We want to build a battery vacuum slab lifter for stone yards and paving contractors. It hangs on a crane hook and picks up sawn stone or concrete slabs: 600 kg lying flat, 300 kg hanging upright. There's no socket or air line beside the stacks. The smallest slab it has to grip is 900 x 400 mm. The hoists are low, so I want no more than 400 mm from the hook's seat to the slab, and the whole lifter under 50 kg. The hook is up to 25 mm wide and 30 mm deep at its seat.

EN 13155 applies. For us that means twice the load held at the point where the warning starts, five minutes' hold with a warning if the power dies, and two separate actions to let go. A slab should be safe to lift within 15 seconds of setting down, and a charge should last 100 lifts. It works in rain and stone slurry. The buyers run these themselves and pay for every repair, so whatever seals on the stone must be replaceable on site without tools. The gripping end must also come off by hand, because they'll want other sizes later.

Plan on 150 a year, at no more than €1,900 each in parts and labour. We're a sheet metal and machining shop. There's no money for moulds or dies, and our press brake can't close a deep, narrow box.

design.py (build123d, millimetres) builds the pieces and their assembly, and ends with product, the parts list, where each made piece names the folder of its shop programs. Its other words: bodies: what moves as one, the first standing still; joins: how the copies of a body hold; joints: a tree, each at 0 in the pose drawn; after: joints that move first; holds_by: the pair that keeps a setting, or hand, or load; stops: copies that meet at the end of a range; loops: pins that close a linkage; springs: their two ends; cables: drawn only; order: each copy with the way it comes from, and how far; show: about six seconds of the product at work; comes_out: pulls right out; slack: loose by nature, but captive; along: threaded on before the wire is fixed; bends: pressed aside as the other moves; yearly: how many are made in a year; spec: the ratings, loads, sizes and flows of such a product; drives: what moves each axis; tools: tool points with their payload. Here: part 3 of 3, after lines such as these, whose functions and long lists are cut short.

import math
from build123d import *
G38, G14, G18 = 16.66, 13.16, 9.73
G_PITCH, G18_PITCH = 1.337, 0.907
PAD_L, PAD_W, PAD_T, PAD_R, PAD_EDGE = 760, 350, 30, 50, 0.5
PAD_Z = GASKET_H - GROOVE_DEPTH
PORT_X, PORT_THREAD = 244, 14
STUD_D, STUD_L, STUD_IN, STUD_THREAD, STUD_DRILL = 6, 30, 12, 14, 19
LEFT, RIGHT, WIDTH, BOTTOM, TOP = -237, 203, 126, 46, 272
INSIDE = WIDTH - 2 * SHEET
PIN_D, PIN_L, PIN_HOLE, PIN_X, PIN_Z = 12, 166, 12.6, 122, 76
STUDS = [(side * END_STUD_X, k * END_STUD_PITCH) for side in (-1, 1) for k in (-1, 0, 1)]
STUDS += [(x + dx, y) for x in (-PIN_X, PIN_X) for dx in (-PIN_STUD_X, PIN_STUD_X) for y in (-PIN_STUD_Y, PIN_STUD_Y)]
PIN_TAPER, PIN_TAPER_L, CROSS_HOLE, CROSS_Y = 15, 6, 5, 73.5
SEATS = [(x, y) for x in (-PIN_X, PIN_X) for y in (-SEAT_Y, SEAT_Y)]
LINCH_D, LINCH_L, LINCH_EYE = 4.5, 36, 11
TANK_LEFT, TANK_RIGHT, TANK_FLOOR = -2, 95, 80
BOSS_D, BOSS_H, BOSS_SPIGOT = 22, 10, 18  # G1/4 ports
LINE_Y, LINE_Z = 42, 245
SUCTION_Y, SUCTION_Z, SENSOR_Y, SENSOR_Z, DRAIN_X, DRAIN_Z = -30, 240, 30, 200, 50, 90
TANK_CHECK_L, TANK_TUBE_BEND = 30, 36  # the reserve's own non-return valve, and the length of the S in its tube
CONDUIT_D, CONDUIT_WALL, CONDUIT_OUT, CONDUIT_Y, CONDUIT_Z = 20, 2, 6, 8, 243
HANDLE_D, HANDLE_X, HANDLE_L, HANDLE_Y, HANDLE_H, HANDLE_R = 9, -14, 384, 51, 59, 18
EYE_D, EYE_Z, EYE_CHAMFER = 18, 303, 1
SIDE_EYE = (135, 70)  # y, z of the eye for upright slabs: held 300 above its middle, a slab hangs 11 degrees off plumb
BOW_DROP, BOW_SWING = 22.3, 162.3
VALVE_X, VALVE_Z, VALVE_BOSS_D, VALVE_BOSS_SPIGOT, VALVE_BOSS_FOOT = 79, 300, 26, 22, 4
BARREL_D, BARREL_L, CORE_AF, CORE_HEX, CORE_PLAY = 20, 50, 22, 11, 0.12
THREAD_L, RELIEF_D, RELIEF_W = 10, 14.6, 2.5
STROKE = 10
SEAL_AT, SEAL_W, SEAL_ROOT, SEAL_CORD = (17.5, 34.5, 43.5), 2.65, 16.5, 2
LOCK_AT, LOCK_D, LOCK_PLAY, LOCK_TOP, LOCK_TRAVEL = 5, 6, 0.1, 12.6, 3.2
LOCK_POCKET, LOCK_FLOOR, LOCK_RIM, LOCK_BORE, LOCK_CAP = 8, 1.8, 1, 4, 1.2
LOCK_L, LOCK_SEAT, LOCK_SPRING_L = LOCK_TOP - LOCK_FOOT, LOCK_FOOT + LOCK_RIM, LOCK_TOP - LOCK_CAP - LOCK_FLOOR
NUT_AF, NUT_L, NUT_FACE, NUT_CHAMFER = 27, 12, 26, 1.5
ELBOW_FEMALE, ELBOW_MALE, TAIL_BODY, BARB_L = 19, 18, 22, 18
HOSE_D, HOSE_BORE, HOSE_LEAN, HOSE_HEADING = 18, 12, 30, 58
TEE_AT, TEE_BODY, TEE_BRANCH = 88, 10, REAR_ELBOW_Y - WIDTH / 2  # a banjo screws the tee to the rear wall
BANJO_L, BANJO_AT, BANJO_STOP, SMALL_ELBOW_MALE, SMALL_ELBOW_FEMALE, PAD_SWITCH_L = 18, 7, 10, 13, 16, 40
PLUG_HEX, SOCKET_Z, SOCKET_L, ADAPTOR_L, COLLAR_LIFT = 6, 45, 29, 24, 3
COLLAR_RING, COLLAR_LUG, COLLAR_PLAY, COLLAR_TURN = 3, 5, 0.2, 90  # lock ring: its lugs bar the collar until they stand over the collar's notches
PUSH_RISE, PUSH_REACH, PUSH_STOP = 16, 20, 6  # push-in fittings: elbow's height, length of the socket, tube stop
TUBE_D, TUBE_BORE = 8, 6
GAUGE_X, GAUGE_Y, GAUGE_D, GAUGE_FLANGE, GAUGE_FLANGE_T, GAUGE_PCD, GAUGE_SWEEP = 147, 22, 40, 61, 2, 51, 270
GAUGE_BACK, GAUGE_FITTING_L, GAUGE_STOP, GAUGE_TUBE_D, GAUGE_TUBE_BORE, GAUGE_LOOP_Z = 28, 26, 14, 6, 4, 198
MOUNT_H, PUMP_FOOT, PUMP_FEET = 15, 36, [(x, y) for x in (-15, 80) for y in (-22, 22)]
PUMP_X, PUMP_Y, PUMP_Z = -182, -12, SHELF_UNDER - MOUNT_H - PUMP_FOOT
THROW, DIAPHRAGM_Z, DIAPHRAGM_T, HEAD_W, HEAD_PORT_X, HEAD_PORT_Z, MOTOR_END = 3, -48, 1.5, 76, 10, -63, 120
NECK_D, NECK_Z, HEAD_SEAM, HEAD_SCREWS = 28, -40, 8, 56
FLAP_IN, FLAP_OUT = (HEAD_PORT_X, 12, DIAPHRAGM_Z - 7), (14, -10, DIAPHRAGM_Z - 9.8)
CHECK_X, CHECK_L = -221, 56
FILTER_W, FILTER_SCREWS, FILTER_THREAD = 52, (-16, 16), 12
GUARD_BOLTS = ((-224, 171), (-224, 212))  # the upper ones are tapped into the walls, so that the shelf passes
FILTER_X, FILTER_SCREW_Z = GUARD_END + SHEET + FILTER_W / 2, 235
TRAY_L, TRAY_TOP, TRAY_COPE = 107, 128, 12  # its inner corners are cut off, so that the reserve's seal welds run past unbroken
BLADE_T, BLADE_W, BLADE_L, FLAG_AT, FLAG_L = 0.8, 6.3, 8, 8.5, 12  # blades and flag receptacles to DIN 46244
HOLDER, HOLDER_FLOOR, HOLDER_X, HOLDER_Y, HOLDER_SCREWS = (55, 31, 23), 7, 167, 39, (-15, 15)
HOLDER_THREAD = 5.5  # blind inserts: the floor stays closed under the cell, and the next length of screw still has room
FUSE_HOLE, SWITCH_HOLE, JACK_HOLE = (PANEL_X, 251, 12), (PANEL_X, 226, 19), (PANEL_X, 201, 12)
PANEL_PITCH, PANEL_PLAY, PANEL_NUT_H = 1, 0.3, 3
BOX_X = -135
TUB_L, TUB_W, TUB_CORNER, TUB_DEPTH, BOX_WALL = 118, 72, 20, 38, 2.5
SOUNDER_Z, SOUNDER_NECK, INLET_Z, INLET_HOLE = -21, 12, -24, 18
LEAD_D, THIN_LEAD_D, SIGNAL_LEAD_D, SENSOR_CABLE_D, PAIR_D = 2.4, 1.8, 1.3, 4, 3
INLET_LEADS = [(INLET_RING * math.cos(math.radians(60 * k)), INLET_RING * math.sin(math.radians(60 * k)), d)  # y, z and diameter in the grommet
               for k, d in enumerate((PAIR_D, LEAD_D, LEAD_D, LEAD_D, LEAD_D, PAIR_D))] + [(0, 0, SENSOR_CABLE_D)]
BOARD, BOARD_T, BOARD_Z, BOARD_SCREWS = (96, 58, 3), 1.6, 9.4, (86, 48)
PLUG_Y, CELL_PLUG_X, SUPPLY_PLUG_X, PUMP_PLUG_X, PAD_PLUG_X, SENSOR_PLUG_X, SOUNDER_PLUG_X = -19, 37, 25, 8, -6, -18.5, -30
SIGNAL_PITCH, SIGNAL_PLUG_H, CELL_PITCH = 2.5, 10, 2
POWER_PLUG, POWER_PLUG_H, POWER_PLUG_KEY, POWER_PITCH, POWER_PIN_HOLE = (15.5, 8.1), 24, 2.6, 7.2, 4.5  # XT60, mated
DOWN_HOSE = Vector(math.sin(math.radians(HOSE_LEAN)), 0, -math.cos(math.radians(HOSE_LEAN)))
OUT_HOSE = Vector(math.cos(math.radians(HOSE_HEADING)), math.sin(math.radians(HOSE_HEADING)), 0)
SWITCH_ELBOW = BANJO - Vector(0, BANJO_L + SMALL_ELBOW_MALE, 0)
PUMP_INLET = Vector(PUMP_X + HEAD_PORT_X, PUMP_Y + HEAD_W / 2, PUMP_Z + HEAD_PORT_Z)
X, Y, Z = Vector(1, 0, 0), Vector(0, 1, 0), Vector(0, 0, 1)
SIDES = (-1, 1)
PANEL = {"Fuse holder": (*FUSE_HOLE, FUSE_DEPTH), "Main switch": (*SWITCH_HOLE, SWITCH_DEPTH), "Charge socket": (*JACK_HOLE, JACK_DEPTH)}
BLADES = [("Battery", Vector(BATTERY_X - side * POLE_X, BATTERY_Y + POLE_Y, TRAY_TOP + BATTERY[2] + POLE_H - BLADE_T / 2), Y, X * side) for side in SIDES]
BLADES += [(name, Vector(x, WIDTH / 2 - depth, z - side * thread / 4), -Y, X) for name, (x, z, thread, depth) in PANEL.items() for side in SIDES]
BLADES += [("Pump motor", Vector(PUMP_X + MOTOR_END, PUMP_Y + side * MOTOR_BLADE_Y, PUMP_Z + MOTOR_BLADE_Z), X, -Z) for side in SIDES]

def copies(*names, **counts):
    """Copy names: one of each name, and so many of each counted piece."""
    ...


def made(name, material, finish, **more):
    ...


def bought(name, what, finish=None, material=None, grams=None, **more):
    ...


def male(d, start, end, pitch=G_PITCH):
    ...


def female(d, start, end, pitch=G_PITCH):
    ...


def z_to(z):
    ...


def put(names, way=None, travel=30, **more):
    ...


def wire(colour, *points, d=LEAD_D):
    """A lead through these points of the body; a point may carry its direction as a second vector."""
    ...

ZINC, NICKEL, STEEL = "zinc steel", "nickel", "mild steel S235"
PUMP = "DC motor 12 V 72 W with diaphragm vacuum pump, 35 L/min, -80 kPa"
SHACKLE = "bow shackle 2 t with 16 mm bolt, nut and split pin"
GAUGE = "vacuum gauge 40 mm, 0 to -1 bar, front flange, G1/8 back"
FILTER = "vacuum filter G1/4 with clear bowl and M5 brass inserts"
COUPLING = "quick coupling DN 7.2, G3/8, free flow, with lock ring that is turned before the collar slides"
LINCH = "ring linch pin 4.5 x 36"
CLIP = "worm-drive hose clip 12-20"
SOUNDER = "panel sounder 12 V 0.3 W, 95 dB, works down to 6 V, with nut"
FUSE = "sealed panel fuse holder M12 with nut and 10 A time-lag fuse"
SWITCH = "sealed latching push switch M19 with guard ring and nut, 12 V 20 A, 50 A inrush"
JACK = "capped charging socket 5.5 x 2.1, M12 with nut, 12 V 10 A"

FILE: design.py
# Studs and all screws in metal are set with medium thread locker
PIECES = {
    **made("Pad plate", "aluminium 6061-T6", "#26282d anodised aluminium",
           threads=[female(G38, [PORT_X, 0, PAD_T], [PORT_X, 0, PAD_T - PORT_THREAD])] + [female(STUD_D, [x, y, PAD_T], [x, y, PAD_T - STUD_THREAD], 1) for x, y in STUDS]),
    **made("Pad face", "rubber NBR", "black rubber"),
    **made("Cradle", STEEL, ZINC),
    **made("Seat", STEEL, ZINC),
    **made("Pad pin", "alloy steel 42CrMo4", ZINC),
    **made("Casing", STEEL, ZINC, threads=[female(5, *[[GUARD_BOLTS[1][0], side * y / 2, GUARD_BOLTS[1][1] - TOP] for y in (WIDTH, INSIDE)], 0.8) for side in SIDES]),
    **made("Rear wall", STEEL, ZINC),
    **made("Tank wall", STEEL, ZINC),
    **made("Tank end", STEEL, ZINC),
    **made("Tank boss", STEEL, ZINC),
    **made("Valve boss", STEEL, ZINC),
    **made("Conduit", STEEL, ZINC),
    **made("Pin sleeve", STEEL, ZINC),
    **made("Lug", "structural steel S355", ZINC),
    **made("Handle", "structural steel S355", ZINC),
    **made("Battery tray", STEEL, ZINC),
    **made("Shelf rail", STEEL, ZINC),
    **made("Pump shelf", "steel DC01", ZINC),
    **made("Splash plate", "steel DC01", ZINC),
    **made("Filter guard", STEEL, ZINC),
    **made("End cover", "steel DC01", ZINC),
    **made("Valve core", "brass C360", NICKEL, threads=[male(G38, z_to(BARREL_L + RELIEF_W), z_to(BARREL_L + NUT_L + THREAD_L)),
                                                        male(G38, z_to(-CORE_HEX - RELIEF_W), z_to(-CORE_HEX - THREAD_L))]),
    **made("Valve sleeve", "aluminium 6061-T6", "#9c1c2a anodised aluminium"),
    **made("Lock button", "stainless steel 303", "stainless steel"),
    **made("Lock bush", "brass C360", "brass"),
    **made("Lock spring", "stainless steel 304", "stainless steel"),
    **made("Valve nut", "aluminium 6061-T6", "#9c1c2a anodised aluminium", threads=[female(G38, z_to(0), z_to(NUT_L))]),
    **made("Box seal", "foam", "black rubber"), **made("Lid seal", "foam", "black rubber"),  # closed-cell EPDM
    **made("Control box", "PA12", "#c4c8cf plastic"),
    **made("Control lid", "PA12", "#c4c8cf plastic"),
    **made("Overlay", "PET", "clear"),
    **made("Board", "FR4", "green plastic"),
    **bought("Pad gasket", "EPDM sponge strip 15 x 20, ends glued", "black rubber", "foam", 110),  # closed-cell EPDM with a skin, ASTM D1056 2A2: open cells would leak the vacuum
    **bought("Strainer", "rimmed mesh disc 30, mesh 0.2", "stainless steel", "stainless steel 304", 2),
    **bought("Stud", f"ROD M{STUD_D}x{STUD_L}", ZINC), **bought("Stud washer", "ISO7089 M6", ZINC), **bought("Stud nut", "ISO7040 M6", ZINC),
    **bought("Linch pin", LINCH, ZINC, "steel C45", 7), **bought("Linch ring", LINCH, ZINC, "spring steel", 5, flexible=True),
    **bought("Shackle bow", SHACKLE, "#c5cbd3 paint", "steel C45", 270), **bought("Shackle bolt", SHACKLE, "#d8232f paint", "steel C45", 170),
    **bought("Shackle nut", SHACKLE, "#d8232f paint", "steel C45", 35), **bought("Split pin", SHACKLE, ZINC, STEEL, 2, set=True),
    **bought("Valve O-ring", "ORING 16x2", material="rubber NBR"),
    **bought("Elbow", "elbow G3/8 male-female", NICKEL, "brass CW617N", 60,
             threads=[female(G38, z_to(ELBOW_FEMALE), z_to(8)), male(G38, [ELBOW_MALE, 0, 0], [ELBOW_MALE + THREAD_L, 0, 0])]),
    **bought("Hose tail", "hose tail G3/8 female x 12", NICKEL, "brass C360", 45, threads=[female(G38, z_to(0), z_to(THREAD_L + 1))]),
    **bought("Hose tee", "hose tee 12 x G1/4 female x 12", NICKEL, "brass CW617N", 60, threads=[female(G14, [TEE_BRANCH, 0, 0], [TEE_BRANCH - 9, 0, 0])]),
    **bought("Banjo", "push-in banjo G1/4 male-female x 6", NICKEL, "brass C360", 40, threads=[male(G14, z_to(0), z_to(-11)), female(G14, z_to(BANJO_L), z_to(BANJO_L - 8.5))]),
    **bought("Switch elbow", "elbow G1/4 male-female", NICKEL, "brass CW617N", 35,
             threads=[female(G14, z_to(SMALL_ELBOW_FEMALE), z_to(SMALL_ELBOW_FEMALE - 9.5)), male(G14, [SMALL_ELBOW_MALE, 0, 0], [SMALL_ELBOW_MALE + 8, 0, 0])]),
    **bought("Pad switch", "diaphragm vacuum switch G1/4 with cable, gold contact 24 V 0.1 A, closed beyond -60 kPa", "brass", "brass C360", 55, threads=[male(G14, z_to(0), z_to(-9))]),
    **bought("Adaptor", "extension G3/8 male-female", NICKEL, "brass C360", 45,
             threads=[female(G38, z_to(0), z_to(THREAD_L + 1)), male(G38, z_to(ADAPTOR_L), z_to(ADAPTOR_L + THREAD_L))]),
    **bought("Hose", "reinforced PVC vacuum hose 12 x 18", "#aab6c8 plastic", "TPE", 60, tube=HOSE_D),  # soft PVC
    **bought("Short hose", "reinforced PVC vacuum hose 12 x 18, 38 long", "#aab6c8 plastic", "TPE", 7, tube=HOSE_D),  # soft PVC
    **bought("Hose clip", CLIP, "stainless steel", "stainless steel 304", 10), **bought("Clip key", CLIP, "#12382c plastic", "PA6", 1),
    **bought("Ear clip", "ear clip 18", "stainless steel", "stainless steel 304", 3),
    **bought("Coupling plug", COUPLING, NICKEL, "brass C360", 35, threads=[male(G38, z_to(0), z_to(-THREAD_L))]),
    **bought("Coupling socket", COUPLING, "brass", "brass C360", 65, threads=[male(G38, z_to(SOCKET_L), z_to(SOCKET_L + THREAD_L))]),
    **bought("Coupling collar", COUPLING, "brass", "brass C360", 16),
    **bought("Coupling ring", COUPLING, NICKEL, "brass C360", 6),
    **bought("Gauge case", GAUGE, "#2c2c2e paint", "brass C360", 70, threads=[male(G18, z_to(-GAUGE_BACK), z_to(-GAUGE_BACK - 8), G18_PITCH)]),
    **bought("Gauge dial", GAUGE, "white paint", "aluminium 5052-H32", 2), **bought("Gauge needle", GAUGE, "black paint", "brass C260", 0.5),
    **bought("Gauge lens", GAUGE, "clear", "PC", 2), **bought("Gauge screw", "ISO7380 M3x6", ZINC),
    **bought("Gauge fitting", "push-in fitting G1/8 female x 6", NICKEL, "brass C360", 15, threads=[female(G18, z_to(0), z_to(-8.5), G18_PITCH)]),
    **bought("Gauge tube", "polyurethane tube 6 x 4, 110 long", "#1d7fd6 plastic", "TPU", 2, tube=GAUGE_TUBE_D),
    **bought("Tank tube", "polyurethane tube 8 x 6, 232 long", "#1d7fd6 plastic", "TPU", 7, tube=TUBE_D),
    **bought("Filter tube", "polyurethane tube 8 x 6, 50 long", "#1d7fd6 plastic", "TPU", 2, tube=TUBE_D),
    **bought("Pump tube", "polyurethane tube 8 x 6, 85 long", "#1d7fd6 plastic", "TPU", 3, tube=TUBE_D),
    **bought("Push-in elbow", "push-in swivel elbow G1/4 x 8", NICKEL, "brass CW617N", 28, threads=[male(G14, z_to(0), z_to(-8))]),
    **bought("Push-in straight", "push-in fitting G1/4 x 8", NICKEL, "brass C360", 22, threads=[male(G14, z_to(0), z_to(-8))]),
    **bought("Box grommet", "slit grommet 18 with seven holes", "black rubber", "rubber EPDM", 2),
    **bought("Conduit bush", "sleeve grommet 16", "black rubber", "rubber EPDM", 1),
    **bought("Pump crankcase", PUMP, "aluminium", "aluminium A380", 330, threads=[female(4, [x, y, PUMP_FOOT], [x, y, PUMP_FOOT - 8], 0.7) for x, y in PUMP_FEET]),
    **bought("Pump cover", PUMP, "#2a2a2e plastic", "PA6", 12), **bought("Pump motor", PUMP, "black paint", STEEL, 720),
    **bought("Pump rotor", PUMP, "copper", STEEL, 620), **bought("Pump shaft bearing", PUMP, "steel", "bearing steel 100Cr6", 12),  # 608
    **bought("Pump rod bearing", PUMP, "steel", "bearing steel 100Cr6", 39),  # 6003
    **bought("Pump rod", PUMP, "aluminium", "aluminium A380", 22), **bought("Pump diaphragm", PUMP, "black rubber", "rubber EPDM", 8),
    **bought("Pump flap", PUMP, "black rubber", "rubber EPDM", 0.1),
    **bought("Pump head", PUMP, "aluminium", "aluminium A380", 260,
             threads=[female(G14, [HEAD_PORT_X, HEAD_W / 2, HEAD_PORT_Z], [HEAD_PORT_X, HEAD_W / 2 - 9, HEAD_PORT_Z]),
                      female(G14, [HEAD_W / 2, FLAP_OUT[1], HEAD_PORT_Z], [HEAD_W / 2 - 9, FLAP_OUT[1], HEAD_PORT_Z])]),
    **bought("Rubber mount", "rubber mount 15 x 15, M4 male-female", "black rubber", "rubber NR", 7,
             threads=[male(4, z_to(0), z_to(-6), 0.7), female(4, z_to(MOUNT_H), z_to(MOUNT_H - 6), 0.7)]),
    **bought("Mount screw", "ISO7380 M4x6", ZINC), **bought("Shelf screw", "ISO7380 M5x10", ZINC), **bought("Splash screw", "ISO7380 M5x10", ZINC), **bought("Filter screw", "ISO7380 M5x12", ZINC),
    **bought("Wall bolt", "ISO4017 M5x12", ZINC), **bought("Wall washer", "ISO7089 M5", ZINC),
    # Bare nuts, tack-welded and then plated with their sheet
    **bought("Wall nut", "ISO4032 M5", "steel"), **bought("Shelf nut", "ISO4032 M5", "steel"), **bought("Splash nut", "ISO4032 M5", "steel"), **bought("Lid nut", "ISO4032 M4", "steel"),
    **bought("Silencer", "sintered silencer G1/4", "bronze", "sintered bronze", 16, threads=[male(G14, z_to(0), z_to(-8))]),
    **bought("Non-return valve", "non-return valve G1/4, NBR seat, opens at 1 kPa", NICKEL, "brass C360", 130,
             threads=[female(G14, z_to(0), z_to(-9)), female(G14, z_to(-CHECK_L), z_to(9 - CHECK_L))]),
    **bought("Reserve non-return valve", "non-return valve G1/4 male-female, NBR seat, opens at 1 kPa", NICKEL, "brass C360", 60,
             threads=[male(G14, z_to(0), z_to(-9)), female(G14, z_to(TANK_CHECK_L), z_to(TANK_CHECK_L - 9))]),
    **bought("Filter head", FILTER, "#dcdde0 plastic", "PA6-GF30", 90,
             threads=[female(G14, [0, side * (LINE_Y - PUSH_RISE), 0], [0, side * (LINE_Y - PUSH_RISE - 9), 0]) for side in SIDES]
             + [female(5, [-FILTER_W / 2, y, FILTER_SCREW_Z - LINE_Z], [FILTER_THREAD - FILTER_W / 2, y, FILTER_SCREW_Z - LINE_Z], 0.8) for y in FILTER_SCREWS]),
    **bought("Filter bowl", FILTER, "clear", "copolyester", 28), **bought("Filter element", FILTER, "white plastic", "HDPE", 6),
    **bought("Vacuum switch", "electronic vacuum switch G1/4, 12 V, two NPN open-collector outputs", "stainless steel", "stainless steel 304", 90, threads=[male(G14, z_to(0), z_to(-9))]),
    **bought("Drain plug", "hex-head screw plug G1/4 with captive NBR seal", "brass", "brass C360", 24, threads=[male(G14, z_to(0), z_to(-9))]),
    **bought("Lid screw", "ISO4762 M4x20", "blackened steel"), **bought("Board screw", "TAPPING 2.9x9.5"),
    **bought("Key", "tactile key switch 6 x 6 with round cap, 12 V 50 mA", "#eceef0 plastic", "PA6", 1),
    **bought("Green lamp", "green 3 mm LED on a spacer, 2 V 5 mA", "#35c24a plastic", "PC", 0.2),
    **bought("Red lamp", "red 3 mm LED on a spacer, 2 V 5 mA", "#e02a22 plastic", "PC", 0.2),
    **bought("Blue lamp", "blue 3 mm LED on a spacer, 3 V 4 mA", "#2a6fe0 plastic", "PC", 0.2),
    **bought("Power plug", "XT60 plug and socket, 2 poles, 30 A, 60 A peak", "yellow plastic", "PA6 V0", 7),
    **bought("Sensor plug", "JST XH header and plug, 4 poles", "white plastic", "PA6 V0", 1),
    **bought("Sounder plug", "JST XH header and plug, 2 poles", "white plastic", "PA6 V0", 1),
    **bought("Pad plug", "JST XH header and plug, 3 poles", "white plastic", "PA6 V0", 1),
    **bought("Cell plug", "JST PH header and plug, 2 poles", "white plastic", "PA6 V0", 1),
    **bought("Sounder", SOUNDER, "white plastic", "ABS", 18, threads=[male(SOUNDER_NECK, z_to(0), z_to(-8), PANEL_PITCH)]),
    **bought("Sounder nut", SOUNDER, "white plastic", "ABS", 1, threads=[female(SOUNDER_NECK, z_to(0), z_to(PANEL_NUT_H), PANEL_PITCH)]),
    **bought("Battery", "sealed lead battery 12 V 5 Ah", "#303236 plastic", "ABS", 1800),
    **bought("Receptacle", "insulated flag receptacle 6.3, 24 A", "#2a6fe0 plastic", "brass C260", 1),
    **bought("Alarm cell", "9 V alkaline block 6LR61", "#303236 paint", STEEL, 45), **bought("Holder screw", "ISO7380 M3x6", ZINC),
    **bought("Cell holder", "clip holder for a 9 V block, with cable and blind M3 brass inserts", "black plastic", "PA6", 20,
             threads=[female(3, [x, 0, 0], [x, 0, HOLDER_THREAD], 0.5) for x in HOLDER_SCREWS]),

    **bought("Buffer", "self-adhesive EPDM sponge pad 44 x 40 x 6", "black rubber", "foam", 1),
    **bought("Tank buffer", "self-adhesive EPDM sponge pad 44 x 40 x 25", "black rubber", "foam", 5),
    **bought("Strap", "hook-and-loop strap 20 x 400", "black fabric", "fabric", 10, flexible=True),
    **bought("Fuse holder", FUSE, "black plastic", "PBT-GF30 V0", 12, threads=[male(FUSE_HOLE[2], z_to(0), z_to(-8), PANEL_PITCH)]),
    **bought("Main switch", SWITCH, "stainless steel", "stainless steel 304", 25, threads=[male(SWITCH_HOLE[2], z_to(0), z_to(-8), PANEL_PITCH)]),
    **bought("Charge socket", JACK, "black plastic", "brass C360", 4, threads=[male(JACK_HOLE[2], z_to(0), z_to(-8), PANEL_PITCH)]),
    **bought("Fuse holder nut", FUSE, "black plastic", "PBT-GF30 V0", 1, threads=[female(FUSE_HOLE[2], z_to(0), z_to(PANEL_NUT_H), PANEL_PITCH)]),
    **bought("Main switch nut", SWITCH, NICKEL, "brass C360", 3, threads=[female(SWITCH_HOLE[2], z_to(0), z_to(PANEL_NUT_H), PANEL_PITCH)]),
    **bought("Charge socket nut", JACK, NICKEL, "brass C360", 1, threads=[female(JACK_HOLE[2], z_to(0), z_to(PANEL_NUT_H), PANEL_PITCH)]),
}

ON_PAD = copies("Pad plate", "Pad gasket", "Pad face", "Strainer", "Cradle", "Coupling plug", Seat=len(SEATS), Stud=len(STUDS), Stud_washer=len(STUDS), Stud_nut=len(STUDS))
MOVING = {
    "shackle": copies("Shackle bow", "Shackle bolt", "Shackle nut", "Split pin"),
    "sleeve": ["Valve sleeve-1"], "button": ["Lock button-1"],
    "needle": ["Gauge needle-1"], "collar": ["Coupling collar-1"], "lock ring": ["Coupling ring-1"],
    "rotor": ["Pump rotor-1"], "rod": ["Pump rod-1", "Pump rod bearing-1"],
    "left pin": ["Pad pin-1"], "right pin": ["Pad pin-2"],
    **{f"linch pin {k}": [f"Linch pin-{k}"] for k in range(1, 5)}, **{f"ring {k}": [f"Linch ring-{k}"] for k in range(1, 5)},
}
COUNTS = {"Tank boss": 3, "Pin sleeve": 2, "Elbow": 3, "Hose tail": 2, "Hose clip": 2, "Ear clip": 2, "Gauge screw": 3, "Shelf screw": 4,
          "Rubber mount": 4, "Mount screw": 4, "Pump shaft bearing": 2, "Pump flap": 2, "Push-in elbow": 4, "Push-in straight": 2, "Filter screw": 2,
          "Wall washer": 6, "Wall bolt": 6, "Lid screw": 4, "Board screw": 4, "Key": 2, "Green lamp": 5, "Power plug": 2, "Receptacle": len(BLADES),
          "Conduit bush": 2, "Wall nut": 4, "Shelf nut": 4, "Splash nut": 4, "Splash screw": 4, "Lid nut": 4, "Shelf rail": 2, "Valve O-ring": len(SEAL_AT), "Holder screw": 2}
ON_BODY = [copy for copy in copies(**{name: COUNTS.get(name, 1) for name in PIECES}) if copy not in ON_PAD + sum(MOVING.values(), [])]
ON_BOARD = copies("Red lamp", "Blue lamp", Key=2, Green_lamp=5)
UNDER_BOARD = copies("Sensor plug", "Sounder plug", "Pad plug", "Cell plug", Power_plug=2)
FLAGS = copies(Receptacle=len(BLADES))
PAYLOAD, UPRIGHT_PAYLOAD, TARE = 600, 300, 44  # kg; at -60 kPa the 0.21 m2 inside the gasket hold 12.7 kN
PIN_PULL, LINCH_PULL, RING_FLIP, BODY_LIFT = 160, 42, 100, 70
PINS = (("left pin", -PIN_X, 1), ("right pin", PIN_X, 2))  # with the number of the linch pin at the front; the rear one goes along with the pin
RINGS_OPEN, LINCHES_OUT = ({f"{name} {k}": value for k in (1, 2)} for name, value in (("ring", RING_FLIP), ("linch pin", LINCH_PULL)))
PINS_OUT = {"left pin": PIN_PULL, "right pin": PIN_PULL, "coupling": COLLAR_LIFT}

# The electrics
# Rail 12 V, 6 A running and 21 A at the pump's start: battery (12 V 5 Ah) > 10 A time-lag fuse > main switch > supply plug J1, in leads of 1.5 mm2.
# The charging socket lies behind the fuse, before the switch; where two leads meet, they are crimped in one receptacle.
# Alarm rail, 9 to 12 V, 0.1 A: fed through diodes from the 12 V rail and from the 9 V cell on plug J6, which no fuse or switch of the pump cuts.
# Rail 5 V, 50 mA, from the alarm rail: regulator U2, for the controller U1, the lamps and the keys. Without 12 V and without a grip, U1 sleeps.
# Pump motor, 12 V 6 A, 21 A stalled: low-side transistor Q1, freewheel diode D1, plug J2. Q1 and both XT60 plugs bear the stall current.
# The amplifier U3, on the 12 V behind F1 and D4, reads the shunt R8; U1 gets 64 mV an ampere through a divider, and stops the pump after 0.5 s over 10 A.
# Vacuum switch on the reserve: plug J3, four cores (12 V behind the resettable fuse F1, ground, pump output on at -65 and off at -70 kPa, alarm output -60 kPa).
# Pad switch: plug J5, two cores. "Ready" needs its contact closed; when it opens, or the 12 V fail while it is closed, red lamp and sounder come on.
# Sounder, 25 mA, on the alarm rail behind its own resettable fuse F2: transistor Q2, plug J4, two leads.
# The main switch cuts the pump; the non-return valves keep the vacuum.
BOARD_UNDER, INLET = TOP + BOARD_Z, (BOX_X + TUB_L / 2, TOP + INLET_Z)
POWER_END, SIGNAL_END = BOARD_UNDER - POWER_PLUG_H, BOARD_UNDER - SIGNAL_PLUG_H
SUPPLY_X, MOTOR_PLUG_X = BOX_X + SUPPLY_PLUG_X, BOX_X + PUMP_PLUG_X
BATTERY_PLUS, BATTERY_MINUS, FUSE_IN, FUSE_OUT, SWITCH_IN, SWITCH_OUT, JACK_PLUS, JACK_MINUS, MOTOR_PLUS, MOTOR_MINUS = range(len(BLADES))


def crimp(blade, sense=1, beside=0):
    """Where a lead leaves (1) or enters (-1) the receptacle on a blade."""
    _, root, way, lead = BLADES[blade]
    return (*(root + way * (FLAG_AT + beside) + lead * FLAG_L), lead * sense)


def in_conduit(y, z):
    return [(x, CONDUIT_Y + y, CONDUIT_Z + z, -X) for x in (TANK_RIGHT + 12, TANK_LEFT - 12)]


def into_box(lead, x, end, far, reach, level):
    """Through the grommet and round a loop to the plug at x; the loop lets the board be lifted out and unplugged."""
    y, z, _ = INLET_LEADS[lead]
    return [*[(INLET[0] + k, y, INLET[1] + z, -X) for k in (4, -6)], (far, reach, level, -X), (far - 17, reach - 17, level, -Y), (x, PLUG_Y, end, Z)]


CABLES = [
    wire("red", crimp(BATTERY_PLUS), (165, -27, 242, Y), (182, -11, 252), (202, 8, 254, Y), crimp(FUSE_IN, -1)),
    wire("red", crimp(FUSE_OUT, 1, -1), (196, 28, 239), crimp(SWITCH_IN, -1)),
    wire("red", crimp(FUSE_OUT, 1, 1.1), (204, 26, 232, -Z), (201, 36, 212), crimp(JACK_PLUS, -1), d=THIN_LEAD_D),
    wire("red", crimp(SWITCH_OUT), (197, 24, 226), (190, 11, 236), (175, -3, 242, -X), (135, -2, 245), *in_conduit(2.5, 2.5),
         *into_box(1, SUPPLY_X - POWER_PITCH / 2, POWER_END, -120, 28, 246)),
    wire("black", crimp(BATTERY_MINUS, 1, 1), (152, -25, 238, Y), (132, -7, 245), *in_conduit(-2.5, 2.5), *into_box(2, SUPPLY_X + POWER_PITCH / 2, POWER_END, -158, 17, 262)),
    wire("black", crimp(BATTERY_MINUS, 1, -1.1), (165, -25, 234), (197, -3, 235), (205, 20, 226), (202, 34, 204), crimp(JACK_MINUS, -1), d=THIN_LEAD_D),
    # The motor's leads hang in a loop, so that they are plugged on with the pump outside the casing
    *[wire(colour, crimp(blade), (-52, PUMP_Y + 8 * side, 125, -Z), (-36, PUMP_Y + 6 * side, 105, X), (-20, PUMP_Y + 4 * side, 125, Z), (-22, -9 + 2 * side, 215),
           *into_box(lead, MOTOR_PLUG_X - side * POWER_PITCH / 2, POWER_END, *loop))
      for colour, blade, side, lead, loop in (("red", MOTOR_PLUS, -1, 3, (-127, 28, 239)), ("black", MOTOR_MINUS, 1, 4, (-121, 17, 238)))],
    wire("grey", (TANK_LEFT - BOSS_H - 37, SENSOR_Y, SENSOR_Z + 20, Z), (-51, 10, 245), *into_box(6, BOX_X + SENSOR_PLUG_X, SIGNAL_END, -134, 28, 251), d=SENSOR_CABLE_D),
    wire("grey", (*(SWITCH_ELBOW - Z * (SMALL_ELBOW_FEMALE + PAD_SWITCH_L)), -Z), (114, 39, 154), (101, 49, 169, Z), (105, 45, 226, Z), (114, 38, 241), (120, 24, 242, -Y), *in_conduit(2.5, -2.5),
         (-45, 11, 250), *into_box(0, BOX_X + PAD_PLUG_X, SIGNAL_END, -113, 29, 255), d=PAIR_D),
    wire("black", (HOLDER_X - HOLDER[0] / 2, HOLDER_Y, TRAY_TOP + HOLDER[2] / 2, -X), (123, 39, 142), (109, 37, 161, Z), (101, 41, 228, Z), (110, 39, 243), (123, 22, 246, -Y), *in_conduit(-2.5, -2.5),
         *into_box(5, BOX_X + CELL_PLUG_X, POWER_END, -113, 30, 242), (BOX_X + CELL_PLUG_X, PLUG_Y, SIGNAL_END, Z), d=PAIR_D),
    *[wire(colour, (BOX_X - TUB_L / 2 + 8, 0, TOP + SOUNDER_Z + 2 * side, X), (-172, 12, 256 + 2 * side), (-160, 14, 259 + 2 * side, X), (-152 + 2 * side, 0, 259 + 2 * side, -Y),
           (BOX_X + SOUNDER_PLUG_X + side * SIGNAL_PITCH / 2, PLUG_Y, SIGNAL_END, Z), d=SIGNAL_LEAD_D) for colour, side in (("red", -1), ("black", 1))],
]

ORDER = [
    {"group": "cradle", "steps": [put(["Cradle-1"]), put(copies(Seat=len(SEATS)), Z)]},
    put(["Pad plate-1"]), put(["Strainer-1"], -Z), put(["Pad face-1"], -Z), put(["Pad gasket-1"], -Z), put(copies(Stud=len(STUDS)), Z), put(["@cradle"], Z),
    put(copies(Stud_washer=len(STUDS)), Z), put(copies(Stud_nut=len(STUDS)), Z), put(["Coupling plug-1"], Z),
    {"group": "body", "steps": [
        # The reserve is seal-welded into the casing while its rear is open; then the rear wall closes it
        {"group": "tank", "steps": [put(["Tank end-1"]), put(["Tank boss-1", "Tank boss-2"], -X), put(["Tank wall-1"], X), put(["Conduit-1"], X, 140)]},
        {"group": "rear wall", "steps": [put(["Rear wall-1"]), put(["Tank boss-3"], Y)]},
        put(["Casing-1"]), put(["Valve boss-1"], Z), put(["@tank"], -Z, 240), put(["Battery tray-1"], X, 120), put(copies(Shelf_rail=2), -X, 180), put(copies(Lid_nut=4), -Z),
        put(["@rear wall"], Y), put(copies(Pin_sleeve=2), Y, 140), put(["Lug-1"], Z, 240), put(["Handle-1"], Z, 70),
        *[put([f"Wall nut-{k}"], path=[[0, 20 if k % 2 else -20, 0], [-40 if k <= 2 else 40, 0, 0]]) for k in range(1, 5)],
        put(["Conduit bush-1", "Vacuum switch-1", "Reserve non-return valve-1"], -X, 280), put(["Push-in straight-1"], -X, 280), put(["Conduit bush-2"], X, 120), put(["Drain plug-1"], Y),
        {"group": "pump unit", "steps": [
            {"group": "shelf", "steps": [put(["Pump shelf-1"]), put(["Shelf nut-1", "Shelf nut-2"], Y), put(["Shelf nut-3", "Shelf nut-4"], -Y)]},
            put(copies("Pump crankcase", "Pump cover", "Pump motor", "Pump rotor", "Pump rod", "Pump rod bearing", "Pump diaphragm", "Pump head", Pump_shaft_bearing=2, Pump_flap=2)),
            put(["Silencer-1"], X), put(["Push-in elbow-4"], Y), put(copies(Rubber_mount=4), Z), put(["@shelf"], Z, 40), put(copies(Mount_screw=4), Z),
            put(["Push-in elbow-3"], Z), put(["Non-return valve-1"], -Z, 20), put(["Push-in straight-2"], -Z, 15), put(["Pump tube-1"], in_place="threaded"), put(FLAGS[MOTOR_PLUS:], X, 12)]},
        put(["@pump unit"], -X, 220), put(["Shelf screw-1", "Shelf screw-2"], -Y), put(["Shelf screw-3", "Shelf screw-4"], Y),
        {"group": "splash unit", "steps": [put(["Splash plate-1"]), put(["Splash nut-1", "Splash nut-2"], Y), put(["Splash nut-3", "Splash nut-4"], -Y)]},
        put(["@splash unit"], -X, 240), put(["Splash screw-1", "Splash screw-2"], -Y), put(["Splash screw-3", "Splash screw-4"], Y),
        put(["Tank tube-1"], in_place="threaded"), put(["Filter tube-1"], -X, 60),
        put(["Box seal-1"], Z), put(["Control box-1"], Z, 110), put(["Box grommet-1"], -X, 15), put(["Sounder-1"], -X, 60), put(["Sounder nut-1"], X, 15),
        {"group": "circuit", "steps": [put(["Board-1"]), put(ON_BOARD, Z), put(UNDER_BOARD, -Z)]},
        put(["@circuit"], Z, 40), put(copies(Board_screw=4), Z), put(["Lid seal-1"], Z), put(["Control lid-1"], Z), put(["Overlay-1"], Z), put(copies(Lid_screw=4), Z),
        {"group": "filter unit", "steps": [
            put(copies("Filter head", "Filter bowl", "Filter element")), put(["Push-in elbow-1"], -Y), put(["Push-in elbow-2"], Y),
            put(["Filter guard-1"], -X, 110), put(copies(Filter_screw=2), -X)]},
        put(["@filter unit"], -X, 60), put(["Wall washer-1", "Wall washer-3"], -Y), put(["Wall washer-2", "Wall washer-4"], Y),
        put(["Wall bolt-1", "Wall bolt-3"], -Y), put(["Wall bolt-2", "Wall bolt-4"], Y),
        put(["Shackle bow-1"], -Y, 90), put(["Shackle bolt-1"], -X, 90), put(["Shackle nut-1"], X), put(["Split pin-1"], -Y), put(["Elbow-1"], Z),
        {"group": "valve", "steps": [
            put(["Valve core-1"]), put(["Lock spring-1"], X, 15), put(["Lock button-1"], X, 15), put(["Lock bush-1"], X, 15),
            put(copies(**{"Valve O-ring": len(SEAL_AT)}), in_place="opened"), put(["Valve sleeve-1"], Y, 70), put(["Valve nut-1"], Y)]},
        put(["@valve"], Y, 100), put(["Elbow-2"], Y), put(["Hose tail-1"], DOWN_HOSE),
        {"group": "branch", "steps": [put(["Hose tee-1"]), *[put([copy], -DOWN_HOSE, 45) for copy in copies("Short hose", "Ear clip", "Hose clip")]]},
        put(["@branch"], DOWN_HOSE, 22), *[put([copy], path=[[0, -15, 0], [100, 0, 0]]) for copy in copies("Banjo", "Switch elbow")], put(["Pad switch-1"], path=[[0, 0, -12], [100, 0, 0]]),
        put(["Cell holder-1"], X, 70), put(copies(Holder_screw=2), -Z), put(["Alarm cell-1"], path=[[0, 0, 20], [70, 0, 0]]),
        *[step for name in PANEL for step in (put([f"{name}-1"], Y, 50), put([f"{name} nut-1"], path=[[0, -45, 0], [50, 0, 0]]))], put(FLAGS[FUSE_IN:MOTOR_PLUS], -Y, 12),
        put(copies("Gauge case", "Gauge dial", "Gauge needle", "Gauge lens"), Z, 45), put(copies(Gauge_screw=3), Z), put(["Gauge fitting-1"], -Z, 20),
        put(["Gauge tube-1"], -Z, 15), put(["Hose-1"], in_place="threaded"),
        put(["Ear clip-2"], in_place="opened"),  # a closed ring that is slid on the hose beforehand and then pinched
        put(["Hose clip-2", "Clip key-1"], -OUT_HOSE),
        {"group": "hose end", "steps": [put(["Elbow-3"]), put(["Hose tail-2"], OUT_HOSE), put(["Adaptor-1"], -Z), put(["Coupling socket-1", "Coupling collar-1", "Coupling ring-1"], -Z)]},
        put(["@hose end"], -OUT_HOSE, 22),
        put(["Tank buffer-1"], X, 120), put(["Battery-1"], X, 120), put(["Strap-1"], in_place="tied"), put(FLAGS[:FUSE_IN], Y, 12),
        {"group": "cover", "steps": [put(["End cover-1"]), put(["Buffer-1"], -X)]}, put(["@cover"], X),
        put(["Wall washer-5"], -Y), put(["Wall washer-6"], Y), put(["Wall bolt-5"], -Y), put(["Wall bolt-6"], Y),
    ]},
    put(["@body"], Z, BODY_LIFT), put(copies(Pad_pin=2), Y, PIN_PULL),
    *[put([f"Linch pin-{k}", f"Linch ring-{k}"], path=[[0, 0, LINCH_PULL], [0, 150 * side, 0]]) for k, side in ((1, -1), (2, -1), (3, 1), (4, 1))],
]

product = {
    "name": "Battery vacuum slab lifter, 600 kg",
    "yearly": 150,
    "pieces": PIECES,
    "bodies": {"pad": ON_PAD, "body": ON_BODY, **MOVING},
    "joins": [
        # MIG welds; those of the reserve are seal welds
        *[[copy, wall, "weld"] for wall in ("Casing-1", "Rear wall-1") for copy in copies("Tank wall", "Tank end", "Lug", "Battery tray", Pin_sleeve=2)],
        *[[copy, "Casing-1", "weld"] for copy in copies("Rear wall", "Valve boss", "Handle", Shelf_rail=2)], ["Tank boss-3", "Rear wall-1", "weld"],
        *[[copy, "Tank end-1", "weld"] for copy in copies("Tank wall", "Conduit", Tank_boss=2)], ["Conduit-1", "Tank wall-1", "weld"], ["Handle-1", "Lug-1", "weld"],
        *[[copy, "Rear wall-1" if copy == "Wall nut-2" else "Casing-1", "weld"] for copy in copies(Wall_nut=4, Lid_nut=4)],
        *[[copy, "Pump shelf-1", "weld"] for copy in copies(Shelf_nut=4)], *[[copy, "Splash plate-1", "weld"] for copy in copies(Splash_nut=4)], *[[copy, "Cradle-1", "weld"] for copy in copies(Seat=len(SEATS))],
        ["Lock bush-1", "Valve core-1", "press"], ["Alarm cell-1", "Cell holder-1", "clamp"],
        ["Pad face-1", "Pad plate-1", "glue"], ["Strainer-1", "Pad face-1", "glue"], ["Pad gasket-1", "Pad plate-1", "press"], ["Overlay-1", "Control lid-1", "glue"],
        *[[copy, "Conduit-1", "press"] for copy in copies(Conduit_bush=2)], ["Box grommet-1", "Control box-1", "press"],
        ["Hose clip-1", "Short hose-1", "clamp"], ["Hose clip-2", "Hose-1", "clamp"], ["Ear clip-1", "Short hose-1", "clamp"], ["Ear clip-2", "Hose-1", "clamp"],
        ["Short hose-1", "Hose tail-1", "press"], ["Short hose-1", "Hose tee-1", "press"], ["Hose-1", "Hose tee-1", "press"], ["Hose-1", "Hose tail-2", "press"],
        # A push-in fitting holds its tube by a toothed collet and seals it by an O-ring
        ["Gauge tube-1", "Banjo-1", "press"], ["Gauge tube-1", "Gauge fitting-1", "press"],
        ["Tank tube-1", "Push-in straight-1", "press"], ["Tank tube-1", "Push-in elbow-1", "press"],
        ["Filter tube-1", "Push-in elbow-2", "press"], ["Filter tube-1", "Push-in elbow-3", "press"],
        ["Pump tube-1", "Push-in straight-2", "press"], ["Pump tube-1", "Push-in elbow-4", "press"],
        *[[copy, "Board-1", "solder"] for copy in ON_BOARD + UNDER_BOARD], *[[copy, f"{blade[0]}-1", "press"] for copy, blade in zip(FLAGS, BLADES)],
        ["Strap-1", "Battery-1", "tie"],  # it passes under the tray and closes on itself
        ["Tank buffer-1", "Tank wall-1", "glue"], ["Buffer-1", "End cover-1", "glue"],
    ],
    "joints": [
        {"name": "pad change", "type": "slide", "on": "pad", "moves": "body", "at": [0, 0, PIN_Z], "axis": list(Z), "range": [0, BODY_LIFT], "comes_out": True, "holds_by": "hand",
         "after": {"coupling ring": COLLAR_TURN, **RINGS_OPEN, **LINCHES_OUT, **PINS_OUT}},
        {"name": "shackle", "type": "hinge", "on": "body", "moves": "shackle", "at": [0, 0, EYE_Z], "axis": list(-X), "range": [0, BOW_SWING], "slack": True},
        {"name": "valve", "type": "turn-slide", "on": "body", "moves": "sleeve", "at": [VALVE_X, STROKE, VALVE_Z], "axis": list(-Y),
         "range": {"slide": [0, STROKE]}, "after": {"valve lock": LOCK_TRAVEL}, "holds_by": ["Valve O-ring-1", "Valve sleeve-1"]},
        {"name": "valve lock", "type": "slide", "on": "body", "moves": "button", "at": [VALVE_X + LOCK_TOP, LOCK_AT, VALVE_Z], "axis": list(-X), "range": [0, LOCK_TRAVEL]},
        {"name": "needle", "type": "hinge", "on": "body", "moves": "needle", "at": [GAUGE_X, GAUGE_Y, TOP], "axis": list(Z), "range": [0, GAUGE_SWEEP], "holds_by": "load"},
        # A spring inside the coupling returns the collar, and balls under it lock the plug; a catch keeps the lock ring at either end of its turn
        {"name": "coupling", "type": "slide", "on": "body", "moves": "collar", "at": [PORT_X, 0, SOCKET_Z + 10], "axis": list(Z), "range": [0, COLLAR_LIFT], "holds_by": "hand",
         "after": {"coupling ring": COLLAR_TURN}},
        {"name": "coupling ring", "type": "hinge", "on": "body", "moves": "lock ring", "at": [PORT_X, 0, SOCKET_Z + 18], "axis": list(Z), "range": [0, COLLAR_TURN],
         "holds_by": ["Coupling ring-1", "Coupling socket-1"]},
        {"name": "pump", "type": "hinge", "on": "body", "moves": "rotor", "at": [PUMP_X, PUMP_Y, PUMP_Z], "axis": list(X)},
        {"name": "pump rod", "type": "hinge", "on": "rotor", "moves": "rod", "at": [PUMP_X, PUMP_Y + THROW, PUMP_Z], "axis": list(X)},
        *[{"name": pin, "type": "slide", "on": "pad", "moves": pin, "at": [x, 0, PIN_Z], "axis": list(Y), "range": [0, PIN_PULL], "comes_out": True,
           "after": {f"ring {k}": RING_FLIP, f"linch pin {k}": LINCH_PULL}} for pin, x, k in PINS],
        *[joint for pin, x, front in PINS for k, side, on in ((front, -1, "pad"), (front + 2, 1, pin)) for joint in (
            {"name": f"linch pin {k}", "type": "slide", "on": on, "moves": f"linch pin {k}", "at": [x, side * CROSS_Y, PIN_Z], "axis": list(Z), "range": [0, LINCH_PULL],
             "comes_out": True, "holds_by": "hand", "after": {f"ring {k}": RING_FLIP}},
            {"name": f"ring {k}", "type": "hinge", "on": f"linch pin {k}", "moves": f"ring {k}", "at": [x, side * CROSS_Y, PIN_Z + LINCH_EYE], "axis": list(X * side),
             "range": [0, RING_FLIP], "holds_by": [f"Linch ring-{k}", f"Linch pin-{k}"]})],
    ],
    # The diaphragm guides the rod's foot
    "loops": [{"between": ["body", "rod"], "type": "slot", "at": [PUMP_X, PUMP_Y, PUMP_Z + NECK_Z], "axis": list(X), "along": list(Z)}],
    "bends": [["Pump diaphragm-1", "Pump rod-1"]],
    "stops": [{"joint": "shackle", "at": 0, "between": ["Shackle bow-1", "Casing-1"]}, {"joint": "shackle", "at": BOW_SWING, "between": ["Shackle bow-1", "Handle-1"]},
              {"joint": "valve.slide", "at": 0, "between": ["Valve sleeve-1", "Valve nut-1"]}, {"joint": "valve.slide", "at": STROKE, "between": ["Valve sleeve-1", "Valve core-1"]},
              {"joint": "valve lock", "at": 0, "between": ["Lock button-1", "Lock bush-1"]}, {"joint": "valve lock", "at": LOCK_TRAVEL, "between": ["Lock button-1", "Valve core-1"]},
              {"joint": "pad change", "at": 0, "between": ["Pin sleeve-1", "Seat-1"]}],
    "springs": [{"copy": "Lock spring-1", "from": ["body", [VALVE_X + LOCK_FLOOR, LOCK_AT, VALVE_Z]], "to": ["button", [VALVE_X + LOCK_FLOOR + LOCK_SPRING_L, LOCK_AT, VALVE_Z]]}],
    "drives": [{"joint": "pump", "by": ["Pump motor-1", "Pump rotor-1"], "rated": 0.17, "peak": 0.6, "speed": 18000}],
    "tools": [{"on": "Pad plate-1", "at": [0, 0, 0], "payload_kg": PAYLOAD}],
    "cables": CABLES,
    "order": ORDER,
    "show": [
        {"move": {"shackle": 90 + BOW_DROP}, "seconds": 1},
        {"light": True, "move": {"pump": 1440, "needle": 0.7 * GAUGE_SWEEP}, "seconds": 1.5, "steady": True},
        {"move": {"valve lock": LOCK_TRAVEL}, "seconds": 0.5},
        {"move": {"valve.slide": STROKE, "needle": 0}, "seconds": 0.6},
        {"move": {"coupling ring": COLLAR_TURN, **RINGS_OPEN}, "seconds": 0.4}, {"move": LINCHES_OUT, "seconds": 0.4}, {"move": PINS_OUT, "seconds": 0.8},
        {"move": {"pad change": BODY_LIFT}, "seconds": 1},
    ],
    "spec": {
        "grams": 1000 * TARE,
        "size": [PAD_L, PAD_W, None], "volts": 12, "watts": 72,
        "loads": [{"on": "Shackle bolt-1", "newtons": round((PAYLOAD + TARE) * 9.81), "way": list(Z), "at": [0, 0, EYE_Z]},
                  {"on": "Lug-1", "newtons": round((UPRIGHT_PAYLOAD + TARE) * 9.81), "way": list(Y), "at": [0, SIDE_EYE[0] + EYE_D / 2, SIDE_EYE[1]]},
                  {"on": "Handle-1", "newtons": round(TARE * 9.81), "way": list(Z), "at": [-60, HANDLE_Y, TOP + HANDLE_H]}],
        "flows": [{"of": "air", "bar": 0.8, "in": [PORT_X, 0, PAD_Z + 5], "out": [PUMP_X + HEAD_W / 2, PUMP_Y + FLAP_OUT[1], PUMP_INLET.Z],
                   "open": {"valve.slide": 0}, "shut": {"valve lock": LOCK_TRAVEL, "valve.slide": STROKE}, "bore": 3}],
    },
}
